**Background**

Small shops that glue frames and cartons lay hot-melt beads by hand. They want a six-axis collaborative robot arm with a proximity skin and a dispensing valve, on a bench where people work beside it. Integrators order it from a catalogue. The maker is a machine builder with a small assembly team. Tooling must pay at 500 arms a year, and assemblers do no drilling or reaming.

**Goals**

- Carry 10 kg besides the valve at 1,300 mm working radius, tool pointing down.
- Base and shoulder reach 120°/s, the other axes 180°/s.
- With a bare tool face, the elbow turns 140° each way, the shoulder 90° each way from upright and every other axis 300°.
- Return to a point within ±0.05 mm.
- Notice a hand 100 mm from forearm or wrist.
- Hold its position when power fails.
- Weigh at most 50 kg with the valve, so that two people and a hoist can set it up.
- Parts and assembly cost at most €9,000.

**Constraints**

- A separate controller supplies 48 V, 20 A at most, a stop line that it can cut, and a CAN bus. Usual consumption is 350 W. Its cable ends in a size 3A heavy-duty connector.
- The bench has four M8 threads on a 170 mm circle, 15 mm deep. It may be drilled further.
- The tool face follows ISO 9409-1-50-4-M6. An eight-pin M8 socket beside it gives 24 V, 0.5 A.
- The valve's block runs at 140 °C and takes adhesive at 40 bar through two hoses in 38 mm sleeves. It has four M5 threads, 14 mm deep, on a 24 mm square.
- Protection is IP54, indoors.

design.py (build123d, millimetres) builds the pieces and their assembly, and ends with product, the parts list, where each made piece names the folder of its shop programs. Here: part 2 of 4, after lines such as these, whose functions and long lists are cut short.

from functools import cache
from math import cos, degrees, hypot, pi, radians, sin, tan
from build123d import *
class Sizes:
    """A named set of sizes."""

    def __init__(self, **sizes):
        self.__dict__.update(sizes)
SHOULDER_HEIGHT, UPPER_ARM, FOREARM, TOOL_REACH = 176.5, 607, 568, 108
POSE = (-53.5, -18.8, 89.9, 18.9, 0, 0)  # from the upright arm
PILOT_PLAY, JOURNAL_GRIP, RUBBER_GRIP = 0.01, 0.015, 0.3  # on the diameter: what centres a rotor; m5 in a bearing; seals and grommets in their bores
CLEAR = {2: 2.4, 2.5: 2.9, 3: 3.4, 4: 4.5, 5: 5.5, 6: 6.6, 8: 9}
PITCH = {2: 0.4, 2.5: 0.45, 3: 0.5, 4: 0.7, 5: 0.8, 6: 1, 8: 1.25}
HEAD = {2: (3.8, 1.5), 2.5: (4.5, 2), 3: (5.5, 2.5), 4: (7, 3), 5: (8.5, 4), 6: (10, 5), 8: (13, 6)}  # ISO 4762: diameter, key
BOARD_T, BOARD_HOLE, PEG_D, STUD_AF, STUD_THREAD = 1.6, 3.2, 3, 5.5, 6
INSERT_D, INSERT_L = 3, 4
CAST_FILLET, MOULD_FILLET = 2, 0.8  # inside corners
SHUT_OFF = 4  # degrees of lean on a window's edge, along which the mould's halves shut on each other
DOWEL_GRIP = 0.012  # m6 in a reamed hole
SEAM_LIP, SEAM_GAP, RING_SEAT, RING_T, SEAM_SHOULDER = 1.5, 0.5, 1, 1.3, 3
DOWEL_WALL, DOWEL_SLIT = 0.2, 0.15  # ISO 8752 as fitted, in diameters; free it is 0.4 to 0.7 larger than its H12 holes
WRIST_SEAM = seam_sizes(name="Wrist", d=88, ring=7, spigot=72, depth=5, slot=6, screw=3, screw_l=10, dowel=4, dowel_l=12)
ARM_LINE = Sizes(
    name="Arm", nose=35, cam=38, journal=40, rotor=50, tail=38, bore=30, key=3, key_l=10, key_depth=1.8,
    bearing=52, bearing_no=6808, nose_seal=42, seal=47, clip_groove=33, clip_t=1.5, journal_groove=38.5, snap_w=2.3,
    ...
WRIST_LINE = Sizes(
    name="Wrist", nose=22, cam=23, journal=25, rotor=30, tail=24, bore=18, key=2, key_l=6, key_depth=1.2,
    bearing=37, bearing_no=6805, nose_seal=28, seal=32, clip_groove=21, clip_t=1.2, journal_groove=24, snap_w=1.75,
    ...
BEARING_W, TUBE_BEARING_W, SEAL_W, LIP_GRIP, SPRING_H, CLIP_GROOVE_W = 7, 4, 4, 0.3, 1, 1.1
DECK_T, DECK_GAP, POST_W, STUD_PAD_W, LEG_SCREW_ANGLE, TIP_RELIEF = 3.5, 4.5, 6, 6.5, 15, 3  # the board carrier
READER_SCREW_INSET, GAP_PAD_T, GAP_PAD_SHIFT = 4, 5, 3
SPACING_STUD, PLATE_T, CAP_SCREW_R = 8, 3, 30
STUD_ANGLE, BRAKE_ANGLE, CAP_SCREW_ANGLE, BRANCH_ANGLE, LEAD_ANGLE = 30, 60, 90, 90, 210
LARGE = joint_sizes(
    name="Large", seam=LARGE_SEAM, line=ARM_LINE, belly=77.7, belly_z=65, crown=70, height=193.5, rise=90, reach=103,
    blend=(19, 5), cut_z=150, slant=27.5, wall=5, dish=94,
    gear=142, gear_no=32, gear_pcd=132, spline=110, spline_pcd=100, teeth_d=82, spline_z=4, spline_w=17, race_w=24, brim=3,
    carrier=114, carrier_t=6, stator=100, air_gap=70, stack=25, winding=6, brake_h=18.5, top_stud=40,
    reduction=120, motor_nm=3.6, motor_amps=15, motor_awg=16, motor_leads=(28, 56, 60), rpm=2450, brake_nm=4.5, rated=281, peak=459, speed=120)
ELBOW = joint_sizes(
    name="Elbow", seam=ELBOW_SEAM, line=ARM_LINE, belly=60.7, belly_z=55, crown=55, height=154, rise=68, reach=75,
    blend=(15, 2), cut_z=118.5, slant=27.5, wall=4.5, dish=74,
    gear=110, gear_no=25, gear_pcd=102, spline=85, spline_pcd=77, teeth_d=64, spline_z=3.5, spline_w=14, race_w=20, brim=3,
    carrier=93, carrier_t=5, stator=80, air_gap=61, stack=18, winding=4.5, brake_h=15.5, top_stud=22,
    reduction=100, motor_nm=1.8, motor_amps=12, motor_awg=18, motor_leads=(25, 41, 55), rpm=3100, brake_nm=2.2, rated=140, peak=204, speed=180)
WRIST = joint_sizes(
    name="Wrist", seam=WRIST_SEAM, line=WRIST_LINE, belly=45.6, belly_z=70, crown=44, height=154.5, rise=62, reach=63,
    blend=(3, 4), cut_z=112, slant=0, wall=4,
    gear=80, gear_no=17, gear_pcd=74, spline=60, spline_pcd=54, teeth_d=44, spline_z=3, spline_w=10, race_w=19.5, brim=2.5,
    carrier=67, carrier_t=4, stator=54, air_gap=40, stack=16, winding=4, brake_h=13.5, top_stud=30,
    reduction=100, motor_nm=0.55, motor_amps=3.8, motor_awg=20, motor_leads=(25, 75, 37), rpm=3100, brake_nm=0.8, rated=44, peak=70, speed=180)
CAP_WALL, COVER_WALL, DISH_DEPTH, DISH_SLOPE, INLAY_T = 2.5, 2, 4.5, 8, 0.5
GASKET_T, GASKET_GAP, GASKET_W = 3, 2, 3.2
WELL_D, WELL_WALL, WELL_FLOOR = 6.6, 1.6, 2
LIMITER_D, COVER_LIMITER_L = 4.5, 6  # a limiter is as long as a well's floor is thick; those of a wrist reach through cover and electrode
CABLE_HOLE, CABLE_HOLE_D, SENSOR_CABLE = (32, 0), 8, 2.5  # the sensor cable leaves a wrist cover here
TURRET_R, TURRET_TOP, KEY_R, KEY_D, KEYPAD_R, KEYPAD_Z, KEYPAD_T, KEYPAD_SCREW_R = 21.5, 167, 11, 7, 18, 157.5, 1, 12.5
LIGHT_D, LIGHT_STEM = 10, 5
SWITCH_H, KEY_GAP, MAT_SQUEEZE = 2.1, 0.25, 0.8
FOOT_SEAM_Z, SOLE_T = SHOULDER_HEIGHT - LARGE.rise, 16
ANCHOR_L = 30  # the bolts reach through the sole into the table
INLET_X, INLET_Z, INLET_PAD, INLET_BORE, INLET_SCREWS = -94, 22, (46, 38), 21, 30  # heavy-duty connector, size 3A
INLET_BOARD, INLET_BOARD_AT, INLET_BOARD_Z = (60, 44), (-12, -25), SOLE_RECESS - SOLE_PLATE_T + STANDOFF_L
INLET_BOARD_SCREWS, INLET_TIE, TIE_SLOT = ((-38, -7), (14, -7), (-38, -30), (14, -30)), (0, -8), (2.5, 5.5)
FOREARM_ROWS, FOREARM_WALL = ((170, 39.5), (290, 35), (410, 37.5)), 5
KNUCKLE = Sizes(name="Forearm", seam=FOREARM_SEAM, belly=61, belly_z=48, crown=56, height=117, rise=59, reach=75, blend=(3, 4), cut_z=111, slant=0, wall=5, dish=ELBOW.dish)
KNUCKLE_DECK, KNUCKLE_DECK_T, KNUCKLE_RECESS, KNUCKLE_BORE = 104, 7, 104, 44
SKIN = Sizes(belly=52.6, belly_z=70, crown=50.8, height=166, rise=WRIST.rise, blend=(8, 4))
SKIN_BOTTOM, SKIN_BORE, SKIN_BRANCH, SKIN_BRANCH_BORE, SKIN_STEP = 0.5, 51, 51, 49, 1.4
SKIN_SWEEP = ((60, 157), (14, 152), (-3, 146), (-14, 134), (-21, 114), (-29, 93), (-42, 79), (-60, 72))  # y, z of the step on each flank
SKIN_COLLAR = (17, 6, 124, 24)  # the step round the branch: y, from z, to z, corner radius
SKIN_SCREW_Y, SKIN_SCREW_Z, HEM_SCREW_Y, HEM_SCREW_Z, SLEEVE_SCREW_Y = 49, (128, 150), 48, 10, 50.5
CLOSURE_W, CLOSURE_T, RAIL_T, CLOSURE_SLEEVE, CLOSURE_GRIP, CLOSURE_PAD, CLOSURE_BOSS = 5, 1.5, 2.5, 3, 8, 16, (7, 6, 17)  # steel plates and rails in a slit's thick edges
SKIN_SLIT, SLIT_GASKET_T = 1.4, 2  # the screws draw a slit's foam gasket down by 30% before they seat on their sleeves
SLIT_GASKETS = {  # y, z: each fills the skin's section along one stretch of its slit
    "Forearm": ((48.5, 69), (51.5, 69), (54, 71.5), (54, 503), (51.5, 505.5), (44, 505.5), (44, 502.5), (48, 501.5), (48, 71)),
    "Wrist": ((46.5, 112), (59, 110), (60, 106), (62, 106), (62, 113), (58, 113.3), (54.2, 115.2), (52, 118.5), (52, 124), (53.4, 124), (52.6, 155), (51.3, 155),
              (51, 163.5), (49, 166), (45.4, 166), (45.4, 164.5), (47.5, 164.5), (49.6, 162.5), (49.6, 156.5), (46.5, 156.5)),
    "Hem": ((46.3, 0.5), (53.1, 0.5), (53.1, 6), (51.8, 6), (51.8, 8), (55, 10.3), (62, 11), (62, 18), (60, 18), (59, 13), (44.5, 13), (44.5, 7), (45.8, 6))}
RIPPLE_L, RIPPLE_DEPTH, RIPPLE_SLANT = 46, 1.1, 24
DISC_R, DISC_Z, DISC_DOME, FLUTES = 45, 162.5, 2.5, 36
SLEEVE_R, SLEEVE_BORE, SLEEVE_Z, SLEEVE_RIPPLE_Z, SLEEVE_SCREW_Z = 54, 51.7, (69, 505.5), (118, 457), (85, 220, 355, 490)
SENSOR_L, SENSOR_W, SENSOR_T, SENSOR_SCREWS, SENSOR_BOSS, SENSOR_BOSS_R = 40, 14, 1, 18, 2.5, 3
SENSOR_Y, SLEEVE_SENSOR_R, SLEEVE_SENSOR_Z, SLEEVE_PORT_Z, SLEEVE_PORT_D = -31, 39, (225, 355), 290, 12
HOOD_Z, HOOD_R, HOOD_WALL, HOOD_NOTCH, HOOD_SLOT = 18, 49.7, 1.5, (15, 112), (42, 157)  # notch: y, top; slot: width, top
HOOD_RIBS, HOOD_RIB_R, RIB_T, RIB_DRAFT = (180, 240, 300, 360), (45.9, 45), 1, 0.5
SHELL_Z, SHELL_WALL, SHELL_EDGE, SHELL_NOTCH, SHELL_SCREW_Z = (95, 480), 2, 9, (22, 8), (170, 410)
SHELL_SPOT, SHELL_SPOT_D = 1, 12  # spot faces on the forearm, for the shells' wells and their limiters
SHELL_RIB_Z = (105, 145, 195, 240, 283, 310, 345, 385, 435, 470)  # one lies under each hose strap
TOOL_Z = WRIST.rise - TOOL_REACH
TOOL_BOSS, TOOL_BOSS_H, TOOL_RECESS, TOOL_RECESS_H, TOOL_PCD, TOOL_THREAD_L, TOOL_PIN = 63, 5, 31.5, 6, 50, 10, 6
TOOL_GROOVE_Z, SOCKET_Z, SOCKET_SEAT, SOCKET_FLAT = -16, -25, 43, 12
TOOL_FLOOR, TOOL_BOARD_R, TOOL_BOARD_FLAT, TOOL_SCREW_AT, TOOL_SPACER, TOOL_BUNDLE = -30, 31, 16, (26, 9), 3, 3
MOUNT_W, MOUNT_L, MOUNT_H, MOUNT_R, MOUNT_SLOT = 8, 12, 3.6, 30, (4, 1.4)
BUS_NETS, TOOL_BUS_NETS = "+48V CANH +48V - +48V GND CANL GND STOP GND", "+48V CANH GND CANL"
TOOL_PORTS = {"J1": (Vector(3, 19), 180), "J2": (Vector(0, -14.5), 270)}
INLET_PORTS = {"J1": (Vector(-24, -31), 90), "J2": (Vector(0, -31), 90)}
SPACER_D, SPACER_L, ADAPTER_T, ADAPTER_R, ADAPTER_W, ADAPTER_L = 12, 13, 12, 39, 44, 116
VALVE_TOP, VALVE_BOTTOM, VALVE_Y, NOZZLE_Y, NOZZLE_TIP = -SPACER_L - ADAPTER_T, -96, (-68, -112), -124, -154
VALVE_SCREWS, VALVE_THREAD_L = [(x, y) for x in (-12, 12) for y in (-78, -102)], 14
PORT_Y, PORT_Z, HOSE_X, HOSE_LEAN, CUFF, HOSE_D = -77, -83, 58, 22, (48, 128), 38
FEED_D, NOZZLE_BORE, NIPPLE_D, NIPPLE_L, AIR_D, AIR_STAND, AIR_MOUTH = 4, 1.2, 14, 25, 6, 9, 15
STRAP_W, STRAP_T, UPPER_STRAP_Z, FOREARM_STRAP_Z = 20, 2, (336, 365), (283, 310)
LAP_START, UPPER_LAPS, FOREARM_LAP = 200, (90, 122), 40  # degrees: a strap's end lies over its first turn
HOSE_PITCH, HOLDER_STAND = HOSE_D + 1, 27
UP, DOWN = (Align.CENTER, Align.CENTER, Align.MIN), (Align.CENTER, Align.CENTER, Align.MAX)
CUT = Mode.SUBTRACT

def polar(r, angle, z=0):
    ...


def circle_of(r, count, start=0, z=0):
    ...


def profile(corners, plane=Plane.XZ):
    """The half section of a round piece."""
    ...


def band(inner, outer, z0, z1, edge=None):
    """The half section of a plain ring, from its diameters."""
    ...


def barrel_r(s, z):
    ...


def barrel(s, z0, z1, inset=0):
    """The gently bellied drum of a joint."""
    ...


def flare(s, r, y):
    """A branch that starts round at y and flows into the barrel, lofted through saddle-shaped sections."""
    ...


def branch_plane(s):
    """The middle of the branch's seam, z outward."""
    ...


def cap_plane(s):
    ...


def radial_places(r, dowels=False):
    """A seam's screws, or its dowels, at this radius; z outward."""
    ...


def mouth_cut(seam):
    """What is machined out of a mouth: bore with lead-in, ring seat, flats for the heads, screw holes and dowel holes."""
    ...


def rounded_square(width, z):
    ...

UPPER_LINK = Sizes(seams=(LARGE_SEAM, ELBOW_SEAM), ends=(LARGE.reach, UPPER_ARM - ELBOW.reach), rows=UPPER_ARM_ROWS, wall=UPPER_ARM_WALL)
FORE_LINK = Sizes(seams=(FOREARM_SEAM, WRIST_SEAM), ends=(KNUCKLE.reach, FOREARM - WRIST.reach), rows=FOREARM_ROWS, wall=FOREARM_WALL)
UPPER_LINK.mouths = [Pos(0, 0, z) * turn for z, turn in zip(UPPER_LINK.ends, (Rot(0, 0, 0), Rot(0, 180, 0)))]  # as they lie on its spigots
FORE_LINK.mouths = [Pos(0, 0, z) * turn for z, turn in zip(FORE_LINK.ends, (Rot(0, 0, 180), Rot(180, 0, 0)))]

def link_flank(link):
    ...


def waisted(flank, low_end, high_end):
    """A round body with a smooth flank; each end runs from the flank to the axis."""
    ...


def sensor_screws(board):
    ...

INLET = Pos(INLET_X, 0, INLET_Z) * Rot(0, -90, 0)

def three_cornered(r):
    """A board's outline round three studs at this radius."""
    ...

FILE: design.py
def make_bearing_ring(bore, outside, width, inner):
    """The balls' track is drawn with the inner ring"""
    middle, ball = (bore + outside) / 2, (outside - bore) / 8
    with BuildPart() as ring:
        revolve(band(bore, middle - 0.1, 0, width, 0.3) if inner else band(middle + 0.1, outside, 0, width, 0.3), Axis.Z)
        with Locations((0, 0, width / 2)):
            Torus(middle / 2, ball if inner else ball + 0.05, mode=Mode.ADD if inner else CUT)
    return ring.part


def make_lip_seal(shaft, bore):
    r, outside = shaft / 2, (bore + RUBBER_GRIP) / 2
    with BuildPart() as seal:
        revolve(profile([(r + 0.6, 0), (outside, 0, 0.3), (outside, SEAL_W, 0.3), (outside - 1, SEAL_W), (outside - 1, 1), (r + 1.4, 1),
                         (r + 1, SEAL_W - 1), (r - LIP_GRIP, SEAL_W - 1.2), (r - LIP_GRIP, SEAL_W - 1.8)]), Axis.Z)
    return seal.part


def make_wave_spring(line):
    """Drawn flat, at its working height"""
    with BuildPart() as spring:
        revolve(band(line.bearing - 5, line.bearing - 0.6, 0, SPRING_H), Axis.Z)
    return spring.part


def make_circlip(inner, outer, thickness):
    with BuildPart() as clip:
        revolve(band(inner, outer, 0, thickness), Axis.Z, 330)
    return clip.part


def make_journal_circlip(line):
    """Holds the shaft in the front bearing when the driving cam pulls toward the motor."""
    return make_circlip(line.journal_groove, line.journal_groove + 2 * line.snap_w, line.clip_t)


def make_key(line):
    with BuildPart() as key:
        with BuildSketch():
            SlotOverall(line.key_l, line.key)
        extrude(amount=line.key)
    return key.part


def make_grommet(hole, lip, length, bore=None):
    r, inside = (hole + RUBBER_GRIP) / 2, (bore or hole - 1.6) / 2
    with BuildPart() as grommet:
        revolve(profile([(inside, -length, 0.5), (r, -length, 0.3), (r, 0), (lip / 2, 0), (lip / 2, 0.8), (inside, 0.8, 0.5)]), Axis.Z)
    return grommet.part


def make_cable_bush(line, bundle=None):
    """Grips the bus where it leaves the cable tube, so that the twist doesn't reach the plug.

    It is opened round the threaded wires and pressed down through the drive board's bore into the deck, which shuts its slit."""
    return make_grommet(line.bush, line.bush + 3, DECK_T, (bundle or line.bundle) - RUBBER_GRIP)


def make_tie_mount():
    """A saddle whose adhesive bed takes the curve of the bore; the wires run along y."""
    with BuildPart() as mount:
        Box(MOUNT_W, MOUNT_L, MOUNT_H, align=UP)
        with Locations(Pos(0, 0, MOUNT_R) * Rot(90, 0, 0)):
            Cylinder(MOUNT_R, MOUNT_L, mode=Mode.INTERSECT)
        with Locations((0, 0, MOUNT_H / 2)):
            Box(MOUNT_W, *MOUNT_SLOT, mode=CUT)
    return mount.part


# ================================================================ Boards and plates
def peg_holes(mouth, facing, pins):
    """Where the pegs of a lying Micro-Fit header snap into its board."""
    return [mouth - polar(4.6, facing) + polar(side, facing + 90) for side in ((3.86, -3.86) if pins > 4 else (0,))]


def make_drive_board(line):
    tube, branch, pins = line.ports["J1"], line.ports["J2"], len(BUS_NETS.split())
    pegs = peg_holes(polar(*tube), tube[1] + 180, pins) + (peg_holes(polar(*branch), branch[1], pins) if line is ARM_LINE else [])
    with BuildPart() as board:
        with BuildSketch():
            Circle(line.board_r)
            Circle(line.board_bore / 2, mode=CUT)
            with Locations([Rot(0, 0, angle) * Pos(flat + 10, 0) for angle, flat in ((BRANCH_ANGLE, line.bus_flat), (LEAD_ANGLE, line.board_flat))]):  # wires pass here
                Rectangle(20, 2 * line.board_r, mode=CUT)
            with Locations(pegs):
                Circle(PEG_D / 2, mode=CUT)
            with Locations(circle_of(line.stud_r, 3, STUD_ANGLE)):
                Circle(BOARD_HOLE / 2, mode=CUT)
        extrude(amount=BOARD_T)
    return board.part


def half_bridges(line):
    """Each phase's node on the drive board, and the way from its high switch to its low switch and shunt."""
    return [(polar(u, LEAD_ANGLE) + polar(v, LEAD_ANGLE + 90), LEAD_ANGLE + way) for u, v, way in line.bridges]


def gap_pad_places(line):
    return [Pos(node) * Rot(0, 0, way) * Pos(GAP_PAD_SHIFT, 0, 0) for node, way in half_bridges(line)]


def make_gap_pad(line):
    """Between a half bridge and the board carrier; drawn nearly as it is squeezed, with the bed that switches and shunt press into it."""
    length, width = line.gap_pad
    with BuildPart() as pad:
        Box(length, width, DECK_GAP + 0.1, align=UP)
        with Locations((0, 0, DECK_GAP)):
            Box(length, width - 2.5, 1.6, mode=CUT)
    return pad.part


def make_logic_board():
    with BuildPart() as board:
        extrude(three_cornered(WRIST_LINE.stud_r), BOARD_T)
        with Locations(circle_of(WRIST_LINE.stud_r, 3, STUD_ANGLE)):
            Hole(BOARD_HOLE / 2)
    return board.part


def make_sensor_board():
    with BuildPart() as board:
        with BuildSketch():
            RectangleRounded(SENSOR_L, SENSOR_W, 2)
            with GridLocations(SENSOR_SCREWS, 1, 2, 1):
                Circle(1.1, mode=CUT)
        extrude(amount=SENSOR_T)
    return board.part


def make_keypad_board():
    with BuildPart() as board:
        Cylinder(KEYPAD_R, KEYPAD_T, align=UP)
        with Locations(circle_of(KEYPAD_SCREW_R, 2)):
            Hole(1.2)
    return board.part


TOOL_SCREWS = [Vector(x * TOOL_SCREW_AT[0], y * TOOL_SCREW_AT[1]) for x in (1, -1) for y in (1, -1)]


def make_tool_board():
    with BuildPart() as board:
        Cylinder(TOOL_BOARD_R, BOARD_T, align=UP)
        split(bisect_by=Plane.XZ.offset(TOOL_BOARD_FLAT), keep=Keep.BOTTOM)
        with Locations(TOOL_SCREWS):
            Hole(1.35)
        with Locations(peg_holes(*TOOL_PORTS["J1"], len(TOOL_BUS_NETS.split()))):
            Hole(PEG_D / 2)
    return board.part


def make_inlet_board():
    with BuildPart() as board:
        with BuildSketch():
            with Locations(INLET_BOARD_AT):
                RectangleRounded(*INLET_BOARD, 4)
            with Locations(*INLET_BOARD_SCREWS):
                Circle(BOARD_HOLE / 2, mode=CUT)
            with Locations([at for port in INLET_PORTS.values() for at in peg_holes(*port, len(BUS_NETS.split()))]):
                Circle(PEG_D / 2, mode=CUT)
            with Locations(INLET_TIE):  # a tie passes through these
                with GridLocations(POST_W + TIE_SLOT[0], 1, 2, 1):
                    RectangleRounded(*TIE_SLOT, 1, mode=CUT)
        extrude(amount=BOARD_T)
    return board.part


def make_fixing_plate(line):
    with BuildPart() as plate:
        with BuildSketch():
            Circle(line.stud_r + 5)
            Circle(20, mode=CUT)
            with Locations(circle_of(line.stud_r, 3, STUD_ANGLE)):
                Circle(CLEAR[3] / 2, mode=CUT)
            with Locations(circle_of(CAP_SCREW_R, 3, CAP_SCREW_ANGLE)):
                Circle(1.5, mode=CUT)
            with Locations((line.stud_r + 5, 0)):  # cable notch
                Circle(9, mode=CUT)
        extrude(amount=PLATE_T)
    return plate.part


# ================================================================ Caps, covers and keypad
def dished(s, inset):
    """The end of a barrel with its rounded rim and, if it has one, its dish."""
    with BuildPart() as end:
        add(barrel(s, s.belly_z + 10, s.height - inset, inset))
        fillet(end.edges().sort_by(Axis.Z)[-1], 3.2 - inset)
        if s is not WRIST:
            top, width = s.height - inset, s.dish + inset / 2
            loft([rounded_square(width, top - DISH_DEPTH), rounded_square(width + 2 * DISH_SLOPE, top)], mode=CUT)
    return end.part


def screw_wells(z0, z1, solid, floor=WELL_FLOOR, hole=LIMITER_D):
    """Three drafted wells from z1 down to the seat at z0: their bodies, or what is hollow in them."""
    r, lean = WELL_D / 2, (z1 - z0) * tan(radians(1.5))
    with BuildPart() as well:
        if solid:
            revolve(profile([(0, z0), (r + WELL_WALL, z0), (r + WELL_WALL + lean, z1 - 1), (0, z1 - 1)]), Axis.Z)
        else:
            revolve(profile([(0, z0), (hole / 2, z0), (hole / 2, z0 + floor), (r, z0 + floor), (r + lean, z1), (0, z1)]), Axis.Z)
            fillet(well.edges().sort_by_distance((-r, 0, z0 + floor))[0], MOULD_FILLET / 2)
    return [Pos(at) * well.part for at in circle_of(CAP_SCREW_R, 3, CAP_SCREW_ANGLE)]


def cap_levels(s):
    """A cap's rim, the seat of its screw wells and their mouth."""
    return cap_plane(s).offset(GASKET_GAP), KNUCKLE_DECK if s is KNUCKLE else s.plate_z + PLATE_T, s.height - (0 if s is WRIST else DISH_DEPTH)


def make_cap(s):
    (rim, seat, mouth), wall = cap_levels(s), COVER_WALL if s is WRIST else CAP_WALL
    with BuildPart() as cap:
        add(dished(s, 0))
        add(dished(s, wall), mode=CUT)
        with BuildSketch(rim):  # the skirt ends at the rim
            Circle(2 * s.belly)
            Circle(s.crown - 5, mode=CUT)
        extrude(amount=s.height, dir=(0, 0, -1), mode=CUT)
        add(screw_wells(seat, mouth, solid=True))
        fillet(cap.edges(Select.LAST).group_by(Axis.Z)[-1], MOULD_FILLET)
        add(screw_wells(seat, mouth, solid=False), mode=CUT)
        if s is WRIST:
            with Locations((*CABLE_HOLE, s.height)):
                Hole(CABLE_HOLE_D / 2, COVER_WALL)
    return cap.part


def turret(inset):
    r = TURRET_R - inset
    return profile([(0, WRIST.height - COVER_WALL), (r + 0.4, WRIST.height - COVER_WALL), (r, TURRET_TOP - inset, 0.8), (0, TURRET_TOP - inset)])


def make_keypad_cover():
    """The cover of J6, whose keypad stands up through the skin."""
    boss_z, boss_h = KEYPAD_Z + KEYPAD_T, TURRET_TOP - COVER_WALL - KEYPAD_Z - KEYPAD_T
    with BuildPart() as cover:
        add(make_cap(WRIST))
        revolve(turret(0), Axis.Z)
        revolve(turret(COVER_WALL), Axis.Z, mode=CUT)
        for inset in (0, COVER_WALL):  # the wall runs evenly round the turret's root
            fillet(cover.edges().filter_by(GeomType.CIRCLE).sort_by_distance((inset - TURRET_R, 0, WRIST.height - inset))[0], COVER_WALL / 2 + inset)
        with Locations(circle_of(KEYPAD_SCREW_R, 2, 0, boss_z)):
            Cone(2.2, 2.35, boss_h, align=UP)
            Cone(0.9, 0.83, boss_h, align=UP, mode=CUT)
        with Locations(circle_of(KEY_R, 4, 45, TURRET_TOP)):
            Hole(KEY_D / 2 + 0.3, COVER_WALL)
        with Locations((0, 0, TURRET_TOP)):
            Hole(LIGHT_STEM / 2 + 0.1, COVER_WALL)
    return cover.part


def make_key_mat():
    """Four keys on a web, whose rim is pinched between cover and board; it hugs the bosses and the light pipe."""
    z0, web = KEYPAD_Z + KEYPAD_T, TURRET_TOP - COVER_WALL
    with BuildPart() as mat:
        revolve(profile([(LIGHT_STEM / 2 - LIP_GRIP, web - 1), (KEYPAD_R - 1.4, web - 1), (KEYPAD_R - 1.2, z0 - MAT_SQUEEZE), (KEYPAD_R, z0 - MAT_SQUEEZE),
                         (KEYPAD_R - 0.2, web), (LIGHT_STEM / 2 - LIP_GRIP, web)]), Axis.Z)
        with Locations(circle_of(KEY_R, 4, 45, web)):
            Cone(KEY_D / 2, KEY_D / 2 - 0.2, COVER_WALL + 1, align=UP)
            Cone(1.3, 1.5, web - z0 - SWITCH_H - KEY_GAP, align=DOWN)  # plunger over the switch
        with Locations(circle_of(KEYPAD_SCREW_R, 2, 0, web)):
            Hole(2.1, 1)
    return mat.part


def make_light_pipe():
    r = LIGHT_STEM / 2
    with BuildPart() as pipe:
        revolve(profile([(0, -3.4), (r - 0.07, -3.4), (r, 0), (LIGHT_D / 2, 0), (LIGHT_D / 2 - 0.1, 1.2, 0.4), (0, 1.2)]), Axis.Z)
    return pipe.part


def make_inlay(s):
    """Hides the screws in a cap's dish."""
    with BuildPart() as inlay:
        extrude(rounded_square(s.dish - 1, 0), INLAY_T)
    return inlay.part


def make_gasket(s):
    """Self-adhesive closed-cell foam on the housing's rim; the cap squeezes it by a third."""
    rim = []
    for angle in range(0, 360, 15):
        z = s.cut_z
        for _ in range(4):
            point = polar(barrel_r(s, z) - 0.3, angle, z)
            z = s.cut_z + point.Y * tan(radians(s.slant))
        rim.append(Vector(point.X, point.Y / cos(radians(s.slant))))
    with BuildPart() as gasket:
        for width, mode in ((0, Mode.ADD), (GASKET_W, CUT)):
            with BuildSketch():
                with BuildLine():
                    Spline([point - point.normalized() * width for point in rim], periodic=True)
                make_face()
            extrude(amount=GASKET_T, dir=(0, 0, 1), mode=mode)
    return gasket.part


# ================================================================ Skin
def ripples(r, z, angles):
    """Slanted spindle-shaped hollows in a round flank."""
    with BuildPart() as spindle:
        with BuildSketch(Plane.XZ):
            with BuildLine():
                ThreePointArc((4.2, -RIPPLE_L / 2), (5, 0), (4.2, RIPPLE_L / 2))
                Polyline((4.2, RIPPLE_L / 2), (0, RIPPLE_L / 2), (0, -RIPPLE_L / 2), (4.2, -RIPPLE_L / 2))
            make_face()
        revolve(axis=Axis.Z)
    return [Rot(0, 0, angle) * Pos(r + 5 - RIPPLE_DEPTH, 0, z) * Rot(-RIPPLE_SLANT, 0, 0) * spindle.part for angle in angles]


def closures(y, levels):
    """The middle of a skin's slit at each screw, z toward its head."""
    return [Pos(0, y, z) * Rot(0, 90, 0) for z in levels]


SKIN_CLOSURES, SLEEVE_CLOSURES = closures(SKIN_SCREW_Y, SKIN_SCREW_Z) + closures(HEM_SCREW_Y, [HEM_SCREW_Z]), closures(SLEEVE_SCREW_Y, SLEEVE_SCREW_Z)
# A wrist skin has a pair of plates at each screw; the forearm's has a pair of rails, which keep the gasket squeezed from screw to screw.
PLATES = Sizes(name="plate", t=CLOSURE_T, holes=[0], pairs=SKIN_CLOSURES, screws=SKIN_CLOSURES, gaskets=("Wrist", "Hem"))
RAILS = Sizes(name="rail", t=RAIL_T, holes=[SLEEVE_SCREW_Z[0] - z for z in SLEEVE_SCREW_Z], pairs=SLEEVE_CLOSURES[:1], screws=SLEEVE_CLOSURES, gaskets=("Forearm",))


def closure_places(closure, nut):
    """A sleeve takes each screw's force from its head to the nut plate."""
    return [at * Pos(0, 0, (-1 if nut else 1) * CLOSURE_GRIP / 2 - closure.t) for at in closure.pairs]


def make_closure_plate(closure, nut):
    """Spreads the screws' pull over the silicone of one edge."""
    with BuildPart() as plate:
        with BuildSketch():
            with Locations((closure.holes[-1] / 2, 0)):
                RectangleRounded(CLOSURE_W - closure.holes[-1], CLOSURE_W, 1)
            with Locations([(x, 0) for x in closure.holes]):
                Circle(1 if nut else CLOSURE_SLEEVE / 2 + 0.05, mode=CUT)
        extrude(amount=closure.t)
    return plate.part


def closure_plates(closure):
    return [at * make_closure_plate(closure, nut) for nut in (True, False) for at in closure_places(closure, nut)]


def make_slit_gasket(name):
    """Soft closed-cell silicone foam, laid in the open slit; the screws' sleeves pass through it and keep it there."""
    outline, closure = SLIT_GASKETS[name], RAILS if name in RAILS.gaskets else PLATES
    with BuildPart() as gasket:
        with BuildSketch():
            Polygon(*outline, align=None)
            with Locations([(at.position.Y, at.position.Z) for at in closure.screws]):
                Circle(CLOSURE_SLEEVE / 2, mode=CUT)
        extrude(amount=SLIT_GASKET_T)
    return gasket.part


def closure_cut():
    """Across a slit: the room of the screw's tip and the sleeve, and the pocket for the head."""
    r, end = CLOSURE_SLEEVE / 2 + 0.05, CLOSURE_GRIP / 2
    with BuildPart() as cut:
        revolve(profile([(0, -end - 2.5), (1, -end - 2.5), (1, -end), (r, -end), (r, end), (2.1, end), (2.3, 30), (0, 30)]), Axis.Z)
    return cut.part


def thick_edges(places, z0, z1):
    """What a skin has more along its slit, and under the pockets of the screws' heads."""
    with BuildPart() as edges:
        with Locations((0, places[0].position.Y - CLOSURE_W / 2, z0)):
            Box(CLOSURE_PAD, 2 * CLOSURE_W, z1 - z0, align=(Align.CENTER, Align.MIN, Align.MIN))
        with Locations([at * Pos(0, 0, CLOSURE_GRIP / 2) for at in places]):
            Box(*CLOSURE_BOSS, align=UP)
    return edges.part


@cache
def wrist_skin_outside():
    y, z0, z1, corner = SKIN_COLLAR
    with BuildPart() as mantle:  # the raised part of the flanks
        add(barrel(SKIN, SKIN_BOTTOM, SKIN.height, -SKIN_STEP))
        with BuildSketch(Plane.YZ):
            with BuildLine():
                Spline(SKIN_SWEEP)
                Polyline(SKIN_SWEEP[-1], (-60, SKIN.height + 1), (60, SKIN.height + 1), SKIN_SWEEP[0])
            make_face()
            with Locations((y + 50, (z0 + z1) / 2)):
                RectangleRounded(100, z1 - z0, corner)
        extrude(amount=60, both=True, mode=CUT)
        add(ripples(barrel_r(SKIN, 40) + SKIN_STEP, 40, range(185, 360, 10)), mode=CUT)
        with Locations((0, 0, 4)):  # groove round the hem
            Torus(barrel_r(SKIN, 4) + SKIN_STEP + 0.4, 0.9, mode=CUT)
    with BuildPart() as outside:
        add(barrel(SKIN, SKIN_BOTTOM, SKIN.height))
        fillet(outside.edges().sort_by(Axis.Z)[-1], 3)
        add(flare(SKIN, SKIN_BRANCH, WRIST.reach - 1))
        add(mantle.part)
    return outside.part


def wrist_skin_rooms():
    """The hollows of a wrist skin along the barrel and along the branch, each with the lip that hugs the housing."""
    lip, ring, end = barrel_r(WRIST, 9), WRIST_SEAM.d / 2 + RING_T - RING_SEAT - LIP_GRIP, -1
    with BuildPart() as along:
        revolve(profile([(0, SKIN_BOTTOM), (lip + 1.5, SKIN_BOTTOM), (lip + 1, 6), (lip - LIP_GRIP, 7), (lip - LIP_GRIP, HOOD_Z - 4), (SKIN_BORE, HOOD_Z - 1), (SKIN_BORE, HOOD_Z), (HOOD_R, DISC_Z),
                         (DISC_R + 2.5, DISC_Z + 2), (DISC_R + 0.4, DISC_Z + 2), (DISC_R + 0.4, SKIN.height), (0, SKIN.height)]), Axis.Z)
        add(thick_edges(SKIN_CLOSURES[:-1], HOOD_NOTCH[1] + 8, HOOD_SLOT[1] - 0.5), mode=CUT)
    with BuildPart() as across:
        revolve(profile([(0, -WRIST.reach), (SKIN_BRANCH_BORE, -WRIST.reach), (SKIN_BRANCH_BORE, end - 3), (ring, end - 2), (ring, end), (0, end)]), Axis.Z)
    return along.part, branch_plane(WRIST).location * Rot(0, 0, 90) * across.part


def make_wrist_skin():
    """One soft piece, which opens along a slit on the branch's side to go round the housing."""
    with BuildPart() as skin:
        add(wrist_skin_outside())
        for room in wrist_skin_rooms():
            add(room, mode=CUT)
        Box(SKIN_SLIT, 80, SKIN.height, align=(Align.CENTER, Align.MIN, Align.MIN), mode=CUT)
        add([at * closure_cut() for at in SKIN_CLOSURES] + closure_plates(PLATES), mode=CUT)
    return skin.part


HOOD_SENSOR = Pos(0, SENSOR_Y, DISC_Z - SENSOR_BOSS) * Rot(180, 0, 0)


def hood_bosses():
    """They hold the sensor board's inserts, and stand out on both sides of the electrode's top."""
    r, top = SENSOR_BOSS_R, -INSERT_L - 0.8
    with BuildPart() as boss:
        revolve(profile([(0, 0), (r, 0), (r + 0.1, HOOD_WALL - SENSOR_BOSS), (r + 0.1, -SENSOR_BOSS), (r, top), (0, top)]), Axis.Z)
    return [at * boss.part for at in sensor_screws(HOOD_SENSOR)]

def make_skin_disc(keypad=False):
    """The fluted end of a wrist skin. It lies on the electrode, whose two bosses key it; the skin's lip presses on its rim, and that of J6 hugs the keypad's turret."""
    top, rim = SKIN.height + DISC_DOME, DISC_R + 2.5
    with BuildPart() as flute:
        revolve(profile([(0, 16), (1.1, 17), (4.6, 41.5), (0, 43.5)]), Axis.Z)
    with BuildPart() as disc:
        revolve(profile([(0, DISC_Z + 1.5), (14, DISC_Z + 1.5), (25, DISC_Z), (rim, DISC_Z), (rim, DISC_Z + 2 + LIP_GRIP), (DISC_R - 0.4, DISC_Z + 2 + LIP_GRIP),
                         (DISC_R - 0.4, SKIN.height + 0.5, 0.5), (15, top), (0, top)]), Axis.Z)
        add([Rot(0, 0, (k + 0.5) * 360 / FLUTES) * Pos(0, 0, top - 0.75) * Rot(0, 86.8, 0) * Rot(0, 0, 180) * flute.part for k in range(FLUTES)], mode=CUT)
        add(hood_bosses(), mode=CUT)
        if keypad:
            Cylinder(TURRET_R - LIP_GRIP, top, align=UP, mode=CUT)
    return disc.part


def sleeve_outside():
    with BuildPart() as outside:
        with Locations((0, 0, SLEEVE_Z[0])):
            Cylinder(SLEEVE_R, SLEEVE_Z[1] - SLEEVE_Z[0], rotation=(0, 0, 90), align=UP)
        fillet(outside.edges().filter_by(GeomType.CIRCLE), 3)
        for z in SLEEVE_RIPPLE_Z:
            add(ripples(SLEEVE_R, z, range(114, 430, 12)), mode=CUT)
    return outside.part


def sleeve_room():
    (z0, z1), (low, high) = SLEEVE_Z, (seam.d / 2 + RING_T - RING_SEAT - LIP_GRIP for seam in FORE_LINK.seams)
    with BuildPart() as room:
        revolve(profile([(0, z0), (low + 0.5, z0), (low, z0 + 2), (low, SHELL_Z[0] - 2), (SLEEVE_BORE, SHELL_Z[0] - 0.5), (SLEEVE_BORE, z1 - 5), (high, z1 - 3), (high, z1), (0, z1)]), Axis.Z)
        add(thick_edges(SLEEVE_CLOSURES, z0 + 8, z1 - 4), mode=CUT)
    return room.part


def make_forearm_skin():
    with BuildPart() as skin:
        add(sleeve_outside())
        add(sleeve_room(), mode=CUT)
        Box(SKIN_SLIT, 80, FOREARM, align=(Align.CENTER, Align.MIN, Align.MIN), mode=CUT)
        add([at * closure_cut() for at in SLEEVE_CLOSURES] + closure_plates(RAILS), mode=CUT)
    return skin.part


def hood_notch():
    """Room for the branch, and above it for the skin's screws."""
    (edge, top), (slot, slot_top), lean = HOOD_NOTCH, HOOD_SLOT, tan(radians(SHUT_OFF))
    outer, foot = SKIN_BORE + lean * (slot_top - HOOD_Z), slot / 2 + lean * (slot_top - top)
    with BuildPart() as notch:
        with BuildSketch(Plane.YZ):
            Polygon((edge - lean * (top - HOOD_Z), HOOD_Z), (outer + 1, HOOD_Z), (outer + 1, top), (edge, top), align=None)
        extrude(amount=outer, both=True)
        with BuildSketch(Plane.XZ.offset(-edge)):
            Polygon((-foot, top), (foot, top), (slot / 2, slot_top), (-slot / 2, slot_top), align=None)
        extrude(amount=edge - outer)
        revolve(profile([(0, HOOD_Z), (outer, HOOD_Z), (SKIN_BORE, slot_top), (0, slot_top)]), Axis.Z, mode=Mode.INTERSECT)
    return notch.part


HOOD_SCREW_Z = WRIST.plate_z + PLATE_T + COVER_LIMITER_L


def hood_wells(solid):
    """They stand on the cover, and slip over its limiters."""
    return screw_wells(WRIST.height, DISC_Z, solid, HOOD_SCREW_Z - WRIST.height, LIMITER_D + 0.3)


# Both electrodes are copper plated in two fields, and clear-lacquered: the outside senses, and the inside is driven as a guard against the earthed casting.
# Ribs, edges and screw wells are masked, but for a strip that brings the outside round to its solder land.
def make_wrist_electrode():
    """A hood that slides over the cover and the barrel, open toward the branch; the cover's screws hold it."""
    top = DISC_Z - HOOD_WALL
    with BuildPart() as rib:
        for z, r, wall, width in ((WRIST.belly_z, HOOD_RIB_R[0], SKIN_BORE, 0.6 * RIB_T), (top, HOOD_RIB_R[1], HOOD_R, 2.3 * RIB_T)):
            with BuildSketch(Plane.XY.offset(z)):
                Polygon((r, -width / 2), (wall - 1, -width / 2 - 0.3), (wall - 1, width / 2 + 0.3), (r, width / 2), align=None)
        loft(ruled=True)
    with BuildPart() as hood:
        revolve(profile([(SKIN_BORE - HOOD_WALL, HOOD_Z), (SKIN_BORE, HOOD_Z), (HOOD_R, DISC_Z), (TURRET_R + 0.6, DISC_Z), (TURRET_R + 0.7, top),
                         (HOOD_R - HOOD_WALL, top, MOULD_FILLET)]), Axis.Z)
        add(hood_notch(), mode=CUT)
        add([Rot(0, 0, turn) * rib.part for turn in HOOD_RIBS])
        add(hood_wells(solid=True) + hood_bosses())
        add(hood_wells(solid=False), mode=CUT)
        with Locations(sensor_screws(HOOD_SENSOR)):
            Cylinder(INSERT_D / 2, INSERT_L, align=DOWN, mode=CUT)
    return hood.part


SHELL_TURNS = Rot(0, 0, 0), Rot(0, 0, 180)
SHELL_SCREWS = [Pos(dict(FOREARM_ROWS)[z] - SHELL_SPOT + WELL_FLOOR, 0, z) * Rot(0, 90, 0) for z in SHELL_SCREW_Z]  # under the heads


def shell_wells(wall):
    return [at * Pos(0, 0, -WELL_FLOOR if wall else 0) * Cone(WELL_D / 2 + wall, WELL_D / 2 + wall + 0.5, 20, align=UP, mode=Mode.PRIVATE) for at in SHELL_SCREWS]


def make_forearm_electrode():
    """One of two like half shells; its ribs bear on the forearm and carry the skin and the hose straps."""
    (z0, z1), root = SHELL_Z, RIB_T / 2 + (SLEEVE_BORE - SHELL_EDGE) * tan(radians(RIB_DRAFT))
    flank = link_flank(FORE_LINK)
    with BuildPart() as shell:
        revolve(band(2 * (SLEEVE_BORE - SHELL_WALL), 2 * SLEEVE_R, z0, z1), Axis.Z)
        with BuildSketch(Plane.XZ):
            with Locations([(0, z) for z in SHELL_RIB_Z]):
                Polygon((SHELL_EDGE, -RIB_T / 2), (SLEEVE_BORE, -root), (SLEEVE_BORE, root), (SHELL_EDGE, RIB_T / 2), align=None)
        extrude(amount=SLEEVE_BORE, both=True)
        add(Rot(0, 0, 180) * waisted(flank, [(0, flank[0][1])], [(0, flank[-1][1])]), mode=CUT)
        add(shell_wells(WELL_WALL))
        Cylinder(SLEEVE_BORE, FOREARM, rotation=(0, 0, 180), align=UP, mode=Mode.INTERSECT)
        split(bisect_by=Plane.YZ.offset(SHELL_EDGE))
        in_bore = shell.edges().filter_by(lambda edge: abs(hypot((edge @ 0.5).X, (edge @ 0.5).Y) - SLEEVE_BORE + SHELL_WALL) < 0.01)
        fillet([edge for edge in in_bore if edge.geom_type not in (GeomType.LINE, GeomType.CIRCLE)], MOULD_FILLET)  # the roots of ribs and wells
        add(shell_wells(0), mode=CUT)
        with Locations(SHELL_SCREWS):
            Hole(LIMITER_D / 2, WELL_FLOOR)
        with Locations([at.position for at in SLEEVE_CLOSURES]):  # the skin's screws pass here
            Box(2 * SHELL_NOTCH[0], 20, SHELL_NOTCH[1], mode=CUT)
    return shell.part


# ================================================================ Tool flange and dispensing gear
SOCKET = Pos(0, -SOCKET_SEAT, SOCKET_Z) * Rot(90, 0, 0)


def tool_flange_outline():
    seam, boss, shoulder = WRIST_SEAM, (TOOL_BOSS - 0.02) / 2, TOOL_Z + TOOL_BOSS_H
    r, seat = seam.d / 2, seam.d / 2 - RING_SEAT
    return [(0, TOOL_Z + TOOL_RECESS_H), (TOOL_RECESS / 2, TOOL_Z + TOOL_RECESS_H), (TOOL_RECESS / 2, TOOL_Z, 0.5), (boss, TOOL_Z, 0.5),
            (boss, shoulder), (r, shoulder, 1), (r, TOOL_GROOVE_Z - 0.4), (r - 0.5, TOOL_GROOVE_Z - 0.4), (r - 0.5, TOOL_GROOVE_Z + 0.4),
            (r, TOOL_GROOVE_Z + 0.4), (r, -seam.ring / 2), (seat, -seam.ring / 2), (seat, seam.ring / 2), (r, seam.ring / 2), (r, seam.end),
            (seam.spigot / 2, seam.end, 0.5), (seam.spigot / 2, -seam.depth), (seam.throat, -seam.depth), (seam.throat, TOOL_FLOOR), (0, TOOL_FLOOR)]


def make_tool_flange():
    with BuildPart() as flange:
        revolve(profile(tool_flange_outline()), Axis.Z)
        add(mouth_cut(WRIST_SEAM), mode=CUT)
        with Locations(circle_of(TOOL_PCD / 2, 4, 45, TOOL_Z)):
            Hole(3, TOOL_THREAD_L)
        with Locations((0, TOOL_PCD / 2, TOOL_Z)):
            Hole(TOOL_PIN / 2, TOOL_PIN)
        with Locations([at + Vector(0, 0, TOOL_FLOOR) for at in TOOL_SCREWS]):
            Hole(1.25, 6.5)
        with Locations(SOCKET):
            Cylinder(4, 12, align=DOWN, mode=CUT)
            Box(WRIST_SEAM.d, SOCKET_FLAT, 3, align=UP, mode=CUT)
    return flange.part


def make_tool_socket():
    """M8 panel plug, IEC 61076-2-104, eight pins."""
    with BuildPart() as socket:
        revolve(profile([(0, -8), (4, -8, 0.4), (4, 11, 0.4), (2.9, 11), (2.9, 4), (0, 4)]), Axis.Z)
        with BuildSketch():
            RegularPolygon(5, 6, major_radius=False)
        extrude(amount=3.5)
        with Locations(circle_of(1.8, 7, 0, 4) + [Vector(0, 0, 4)]):
            Cylinder(0.3, 5, align=UP)
    return socket.part


SPACER_OUTLINE = [(CLEAR[6] / 2, 0), (SPACER_D / 2, 0, 0.4), (SPACER_D / 2, SPACER_L, 0.4), (CLEAR[6] / 2, SPACER_L)]


def make_tool_spacer():
    with BuildPart() as spacer:
        revolve(profile(SPACER_OUTLINE), Axis.Z)
    return spacer.part


def make_adapter_plate():
    """Keeps the valve's heat from the flange."""
    with BuildPart() as plate:
        with BuildSketch() as outline:
            Circle(ADAPTER_R)
            Rectangle(ADAPTER_W, ADAPTER_L, align=(Align.CENTER, Align.MAX))
            fillet(outline.vertices().filter_by(lambda v: v.Y < -1), 7)
        extrude(amount=ADAPTER_T)
        with Locations(circle_of(TOOL_PCD / 2, 4, 45)):
            Hole(CLEAR[6] / 2)
        with Locations(VALVE_SCREWS):
            Hole(CLEAR[5] / 2)
    return plate.part


PORTS = [Pos(way * ADAPTER_W / 2, PORT_Y, PORT_Z) * Rot(0, way * 90, 0) for way in (-1, 1)]
MODULE_SCREWS = [Pos(x, VALVE_Y[1], PORT_Z - 2) * Rot(90, 0, 0) for x in (-7.5, 7.5)]
FEED = Pos(0, VALVE_Y[1], PORT_Z) * Rot(90, 0, 0)  # the adhesive passes from block to module
AIR_PORT = Pos(ADAPTER_W / 2, -75, -42) * Rot(90, 90, 0)  # on the far side; its y is up
MODULE_W = 2 * (VALVE_Y[1] - NOZZLE_Y)
ELBOWS = [Pos(way * HOSE_X, PORT_Y, PORT_Z) * Rot(HOSE_LEAN, 0, 0) * Rot(0, 0, 90 + way * 90) for way in (-1, 1)]


def make_valve_block():
    """Heated manifold with a port in each side."""
    back, front = VALVE_Y
    with BuildPart() as block:
        with Locations((0, (back + front) / 2, VALVE_TOP)):
            Box(ADAPTER_W, back - front, VALVE_TOP - VALVE_BOTTOM, align=DOWN)
        chamfer(block.edges().filter_by(Axis.Z), 1)
        with Locations(Pos(0, back, VALVE_TOP - 20) * Rot(-90, 0, 0)):  # heater's sheath
            Cylinder(5, 60, align=UP)
        fillet(block.edges().sort_by(Axis.Y)[-1], 4)
        cover_screws = (front + 14, VALVE_BOTTOM + 5), (front + 5, VALVE_TOP - 29)
        with Locations([Pos(0, y, z) * Rot(0, 90, 0) for y, z in cover_screws]):
            Cylinder(3, ADAPTER_W + 4)
        with BuildSketch(*(Plane.YZ.offset(side * (ADAPTER_W / 2 + 2)) for side in (1, -1))):
            with Locations(*cover_screws):
                RegularPolygon(1.25, 6, major_radius=False)
        extrude(amount=1.5, both=True, mode=CUT)
        with Locations([(*at, VALVE_TOP) for at in VALVE_SCREWS]):
            Hole(2.5, VALVE_THREAD_L)
        with Locations(PORTS):
            CounterBoreHole(3.5, 7, 11)
        with Locations(AIR_PORT):
            Hole(2.5, 6)
        with Locations(FEED):
            Hole(FEED_D / 2, PORT_Y - front)
        with Locations(MODULE_SCREWS):
            Hole(1.5, 8)
    return block.part


def make_valve_module():
    """Needle valve with its air cylinder, vent and nozzle; air comes through the block. The needle is left out"""
    top, width = VALVE_TOP - 22, MODULE_W
    with BuildPart() as module:
        with Locations((0, 0, top)):
            Box(width, width, top - VALVE_BOTTOM, align=DOWN)
        chamfer(module.edges().filter_by(Axis.Z), 1)
        revolve(profile([(0, NOZZLE_TIP), (1, NOZZLE_TIP), (5, NOZZLE_TIP + 7), (5, VALVE_BOTTOM - 20), (7, VALVE_BOTTOM - 12), (11.5, VALVE_BOTTOM - 5),
                         (11.5, top + 3), (10.5, top + 3), (10.5, top + 14), (11.5, top + 14), (11.5, top + 21, 1), (0, top + 21)]), Axis.Z)
        with BuildSketch(Plane.YZ.offset(-width / 2)):  # weep slot
            with Locations((width / 4, top - 23)):
                SlotOverall(16, 6, rotation=90)
        extrude(amount=3, mode=CUT)
        with BuildSketch(Plane.XZ.offset(width / 2)):
            with Locations((0, top - 24)):
                RegularPolygon(6, 6)
                Circle(2, mode=CUT)
        extrude(amount=6)
        revolve(profile([(0, NOZZLE_TIP), (NOZZLE_BORE / 2, NOZZLE_TIP), (FEED_D / 2, NOZZLE_TIP + 8), (FEED_D / 2, PORT_Z + 3), (0, PORT_Z + 3)]), Axis.Z, mode=CUT)
        with Locations(Pos(0, -NOZZLE_Y, 0) * FEED):
            Cylinder(FEED_D / 2 - 0.25, width / 2, align=UP, mode=CUT)
        with Locations([Pos(0, -NOZZLE_Y, 0) * at * Pos(0, 0, width) for at in MODULE_SCREWS]):
            CounterBoreHole(CLEAR[3] / 2, 3, 4, width)
    return module.part


def make_air_elbow():
    with BuildPart() as elbow:
        Cylinder(2.5, 5, align=DOWN)
        with BuildSketch():
            RegularPolygon(4, 6, major_radius=False)
        extrude(amount=AIR_STAND)
        with Locations(Pos(0, AIR_MOUTH, AIR_STAND) * Rot(90, 0, 0)):
            Cylinder(5.5, AIR_MOUTH + 5, align=UP)
            Cylinder(AIR_D / 2, AIR_MOUTH + 2, align=UP, mode=CUT)
        with Locations((0, 0, AIR_STAND)):
            Cylinder(1.2, AIR_STAND + 5, align=DOWN, mode=CUT)
    return elbow.part


def make_hose_elbow():
    reach = HOSE_X - ADAPTER_W / 2
    with BuildPart() as elbow:
        Box(24, 22, 24)
        chamfer(elbow.edges(), 4)
        Cylinder(8, 30, align=UP)
        with Locations(Rot(0, 90, 0)):
            Cylinder(7, reach + 10, align=UP)
        with BuildSketch(Plane.YZ.offset(reach - 8), Plane.YZ.offset(14)):
            RegularPolygon(11, 6, major_radius=False)
        extrude(amount=8)
        Cylinder(4, 30, align=UP, mode=CUT)
        with Locations(Rot(0, 90, 0)):
            Cylinder(3.5, reach + 10, align=UP, mode=CUT)
    return elbow.part


def make_hose_nut():
    with BuildPart() as nut:
        with BuildSketch(Plane.XY.offset(18)):
            RegularPolygon(12.5, 6, major_radius=False)
        extrude(amount=22)
        revolve(band(8, NIPPLE_D, 40, CUFF[0] + NIPPLE_L), Axis.Z)
        Cylinder(8, 30, align=UP, mode=CUT)
        Hole(4)
    return nut.part


def make_hose_cuff():
    with BuildPart() as cuff:
        revolve(profile([(4, CUFF[0]), (HOSE_D / 2 + 2, CUFF[0], 2), (HOSE_D / 2 + 2.5, CUFF[1], 1), (4, CUFF[1])]), Axis.Z)
        Cylinder(NIPPLE_D / 2, CUFF[0] + NIPPLE_L, align=UP, mode=CUT)
    return cuff.part


def make_strap(r0, r1, lap):
    with BuildPart() as strap:
        for t, angle in ((STRAP_T, 360), (2 * STRAP_T, lap)):
            revolve(Rot(0, 0, LAP_START) * profile([(r0, -STRAP_W / 2), (r0 + t, -STRAP_W / 2), (r1 + t, STRAP_W / 2), (r1, STRAP_W / 2)]), Axis.Z, angle)
    return strap.part


def upper_arm_r(z):
    flank = Edge.make_spline([Vector(r, 0, height) for r, height in link_flank(UPPER_LINK)])
    return min((flank @ (k / 800) for k in range(801)), key=lambda point: abs(point.Z - z)).X


def make_upper_strap(k):
    return make_strap(*(upper_arm_r(UPPER_STRAP_Z[k] + side * STRAP_W / 2) for side in (-1, 1)), UPPER_LAPS[k])


def make_hose_holder():
    """A band round both hoses, with a saddle that reaches along +x to the straps."""
    with BuildPart() as holder:
        with BuildSketch():
            SlotCenterToCenter(HOSE_PITCH, HOSE_D + 4, rotation=90)
            SlotCenterToCenter(HOSE_PITCH, HOSE_PITCH, rotation=90, mode=CUT)
        extrude(amount=STRAP_W / 2, both=True)
        with Locations((HOLDER_STAND, 0, 0)):
            Box(HOLDER_STAND - HOSE_D / 2 - 1.5, STRAP_W, 2 * STRAP_W, align=(Align.MAX, Align.CENTER, Align.CENTER))
    return holder.part


# ================================================================ Base connector and label
LEVER_PIVOTS = [Pos(0, way * 10.5, 19) * Rot(-way * 90, 0, 0) for way in (1, -1)]


def make_inlet():
    """Bulkhead housing with its insert and flange gasket; x is up."""
    with BuildPart() as inlet:
        with BuildSketch():
            RectangleRounded(28, 40, 5)
        extrude(amount=3)
        with BuildSketch():
            RectangleRounded(26, 23, 3)
        extrude(amount=26)
        with Locations(LEVER_PIVOTS):
            Cylinder(2.5, 6, align=UP, mode=CUT)
        with GridLocations(1, INLET_SCREWS, 1, 2):
            Cylinder(CLEAR[3] / 2, 3, align=UP, mode=CUT)
    return inlet.part


def make_inlet_lever():
    with BuildPart() as lever:
        with BuildSketch(Plane.XZ):
            Polygon((-5, 14), (5, 14), (20, 34), (20, 43), (8, 41), (-5, 41), align=None)
            with Locations((0, 36)):
                Circle(2.5, mode=CUT)
        extrude(amount=15.5, both=True)
        with Locations((-6, 0, 0)):
            Box(25.2, 29.4, 50, align=(Align.MIN, Align.CENTER, Align.MIN), mode=CUT)
        with Locations(LEVER_PIVOTS):
            Cylinder(2.5, 5.5, align=UP)
    return lever.part


def make_plug_hood():
    with BuildPart() as hood:
        for z, width, corner in ((26, 28, 3), (66, 28, 3), (79, 25, 10)):
            with BuildSketch(Plane.XY.offset(z)):
                RectangleRounded(width, width, corner)
        loft(ruled=True)
        with Locations(Pos(0, 0, 36) * Rot(90, 0, 0)):
            Cylinder(2.5, 33)
    return hood.part


def make_plug_gland():
    with BuildPart() as gland:
        revolve(profile([(0, 79), (10, 79), (10, 100, 2), (0, 100)]), Axis.Z)
        with BuildSketch(Plane.XY.offset(79), Plane.XY.offset(90)):
            RegularPolygon(11, 6, major_radius=False)
        extrude(amount=6)
    return gland.part


def make_inlet_cover():
    with BuildPart() as cover:
        with BuildSketch():
            RectangleRounded(27, 27, 3)
        extrude(amount=15)
        with Locations(Pos(0, 0, 8) * Rot(90, 0, 0)):
            Cylinder(2.5, 33)
        Box(23, 23, 12, align=UP, mode=CUT)
    return cover.part


def make_label():
    with BuildPart() as label:
        add(barrel(LARGE, 10, 80, -0.2))
        add(barrel(LARGE, 10, 80), mode=CUT)
        with BuildSketch(Plane.XZ):
            with Locations((0, 45)):
                RectangleRounded(62, 69, 3)
        extrude(amount=100, mode=Mode.INTERSECT)
    return label.part


# ================================================================ Fasteners
def make_cap_screw(d, length):
    head, key = HEAD[d]
    with BuildPart() as screw:
        revolve(profile([(0, -length), (d / 2, -length, 0.12 * d), (d / 2, 0), (head / 2, 0), (head / 2, d, 0.08 * d), (0, d)]), Axis.Z)
        with BuildSketch(Plane.XY.offset(d)):
            RegularPolygon(key / 2, 6, major_radius=False)
        extrude(amount=-0.55 * d, mode=CUT)
    return screw.part


def make_button_screw(length):
    with BuildPart() as screw:
        revolve(profile([(0, -length), (1.5, -length, 0.35), (1.5, 0), (2.85, 0), (2.85, 0.25), (2.6, 0.65), (1.25, 1.65), (0, 1.65)]), Axis.Z)
        with BuildSketch(Plane.XY.offset(1.65)):
            RegularPolygon(1, 6, major_radius=False)
        extrude(amount=-1, mode=CUT)
    return screw.part


def make_tapping_screw():
    with BuildPart() as screw:
        revolve(profile([(0, -6.5), (1.1, -6.5, 0.6), (1.1, 0), (2, 0), (2, 1.6, 0.5), (0, 1.6)]), Axis.Z)
    return screw.part


def make_stud(length):
    with BuildPart() as stud:
        with BuildSketch():
            RegularPolygon(STUD_AF / 2, 6, major_radius=False)
        extrude(amount=length)
        Cylinder(1.5, STUD_THREAD, align=DOWN)
        with Locations((0, 0, length)):
            Hole(1.5, STUD_THREAD)
    return stud.part


def make_dowel(d, length):
    r = (d + DOWEL_GRIP) / 2
    with BuildPart() as pin:
        revolve(profile([(0, 0), (r, 0, d / 10), (r, length, d / 10), (0, length)]), Axis.Z)
    return pin.part


def make_spring_dowel(seam):
    """It grips mouth and spigot without play, and its slit takes up the 0.1 by which their holes may disagree."""
    d = seam.dowel
    with BuildPart() as pin:
        add(make_dowel(d, seam.dowel_l))
        Hole(d / 2 - DOWEL_WALL * d)
        Box(DOWEL_SLIT * d, d, seam.dowel_l, align=(Align.CENTER, Align.MIN, Align.MIN), mode=CUT)
    return pin.part


def make_sleeve(bore, outside, z0, z1, edge=None):
    """A washer, spacer or insert."""
    with BuildPart() as sleeve:
        revolve(band(bore, outside, z0, z1, edge), Axis.Z)
    return sleeve.part


# ================================================================ Where everything stands
TABLE = Pos(0, 0, ANCHOR_L - SOLE_T)  # its top; the tips of the foot's two pins are the lowest point
CONNECTOR = TABLE * INLET
COVER_AT = TABLE * Pos(-112, -40, 13.5) * Rot(0, 0, -65) * Rot(0, 90, 0)


def toward(place, *direction):
    return [round(v, 6) for v in (place * Pos(*direction)).position - place.position]


def point(place, *at):
    return [round(v, 3) for v in (place * Pos(*at)).position]


def chain():
    """Each joint's housing and output, and the long links, in the pose."""
    large, elbow, wrist, bend = (branch_plane(s).location for s in (LARGE, ELBOW, WRIST, KNUCKLE))
    outputs = [TABLE * Pos(0, 0, FOOT_SEAM_Z)]
    housings = [outputs[0] * Rot(0, 0, POSE[0])]
    outputs.append(housings[0] * large)
    housings.append(outputs[1] * Rot(0, 0, POSE[1]))
    upper = housings[1] * large * UPPER_LINK.mouths[0].inverse()
    housings.append(upper * UPPER_LINK.mouths[1] * elbow.inverse())
    outputs.append(housings[2] * Rot(0, 0, POSE[2]))
    knuckle = outputs[2] * Rot(180, 0, 0)
    fore = knuckle * bend * FORE_LINK.mouths[0].inverse()
    mouth = fore * FORE_LINK.mouths[1]
    for angle, clocked in zip(POSE[3:], (0, 90, 0)):
        housings.append(mouth * wrist.inverse())
        mouth = housings[-1] * Rot(0, 0, clocked - angle)
        outputs.append(mouth)
    return housings, outputs, upper, knuckle, fore


HOUSINGS, OUTPUTS, UPPER, BEND, FORE = chain()
TOOL = OUTPUTS[5] * Pos(0, 0, TOOL_Z)
LINKS = ("base", "shoulder", "upper arm", "forearm", "wrist 1", "wrist 2", "flange")
HOUSING_LINK, OUTPUT_LINK = [LINKS[k] for k in (1, 2, 2, 3, 4, 5)], [LINKS[k] for k in (0, 1, 3, 4, 5, 6)]
FLIP = Rot(180, 0, 0)
GREY, WHITE, BLUE = "#a9acae paint", "#f3f1ef plastic", "#1f3796 rubber"

pieces, places, bodies, joins, tie_mounts = {}, {}, {link: [] for link in LINKS}, [], {}


def made(name, material, finish, **more):
    pieces[name] = {"folder": name.lower().replace(" ", "_"), "material": material, "finish": finish, **more}
    return name


def bought(name, sold_as, material=None, finish=None, grams=None, **more):
    pieces[name] = {key: value for key, value in dict(bought=sold_as, material=material, finish=finish, grams=grams, **more).items() if value}
    return name


def thread(d, at, depth, male=False, pitch=None):
    """A bought piece's thread, from a place along its z."""
    return {"male": male, "d": d, "pitch": pitch or PITCH[d], "from": point(at, 0, 0, 0), "to": point(at, 0, 0, depth)}


def screw(d, length):
    return bought(f"Screw M{d}x{length}", f"ISO4762 M{d}x{length}")


def dowel(d, length, **more):
    return bought(f"Dowel {d}x{length}", f"ISO2338 {d}x{length}", **more)


def limiter(length):
    return bought(f"Limiter M3x{length}", f"knurled compression limiter sleeve {CLEAR[3]} x {LIMITER_D} x {length}", "brass", "brass")


def stud(length):
    return bought(f"Stud M3x{length}", f"hexagon standoff M3 x {length}, male and female", "brass", "brass",
                  threads=[thread(3, Pos(), -STUD_THREAD, male=True), thread(3, Pos(0, 0, length), -STUD_THREAD)])


def fit(name, body, *where):
    """Places copies of a piece on a body and gives their names."""
    first = len(places.setdefault(name, []))
    places[name] += where
    names = [f"{name}-{first + k + 1}" for k in range(len(where))]
    bodies.setdefault(body, []).extend(names)
    return names


def join(first, second, how):
    joins.extend([a, b, how] for a in first for b in second)


def step(names, place, way=(0, 0, 1), travel=200):
    return {"put": names, "from": toward(place, *way), "travel": travel}


def fit_bearing(name, number, at, inner_body, outer_body, clearance=""):
    sold_as = f"thin section ball bearing {number}-2Z{clearance}"
    return [fit(bought(f"{name} {ring} ring", sold_as, "bearing steel", "bright steel"), body, at) for ring, body in (("inner", inner_body), ("outer", outer_body))]


def fit_tie_mounts(on, body, place, spots):
    steps = []
    for key, (r, angle, z) in spots.items():
        at = place * Plane(polar(r, angle, z), x_dir=polar(1, angle - 90), z_dir=polar(-1, angle)).location
        mount = fit(bought("Tie mount", f"cable tie mount {MOUNT_W} x {MOUNT_L}, for bonding", "ABS", "white plastic"), body, at)
        join(mount, on, "glue")
        tie_mounts[key] = mount[0], at
        steps.append({"put": mount, "path": [toward(at, 0, 0, 5), toward(place, 0, 0, -40 if 0 < z < FOREARM / 2 else 40)]})
    return steps


def close_seam(seam, mouth, spigot, body):
    """The steps that pin and screw a mouth to its spigot and stretch the ring over the heads. The dowels stand out as far as the heads, for a puller."""
    pin = bought(f"Spring dowel {seam.dowel}x{seam.dowel_l}", f"slotted spring pin, heavy duty, ISO 8752, {seam.dowel} x {seam.dowel_l}", "spring steel", "blackened steel")
    steps = [step(fit(pin, body, mouth * at), mouth * at, travel=25) for at in radial_places(seam.seat + seam.screw - seam.dowel_l, dowels=True)]
    join([item["put"][0] for item in steps], spigot, "press")
    steps += [step(fit(screw(seam.screw, seam.screw_l), body, mouth * at), mouth * at, travel=25) for at in radial_places(seam.seat)]
    ring = fit(made(f"{seam.name} seam ring", "rubber NBR", BLUE), body, mouth)
    return [*steps, {"put": ring, "in_place": "opened"}]  # it waits beside its seat while the seam is closed
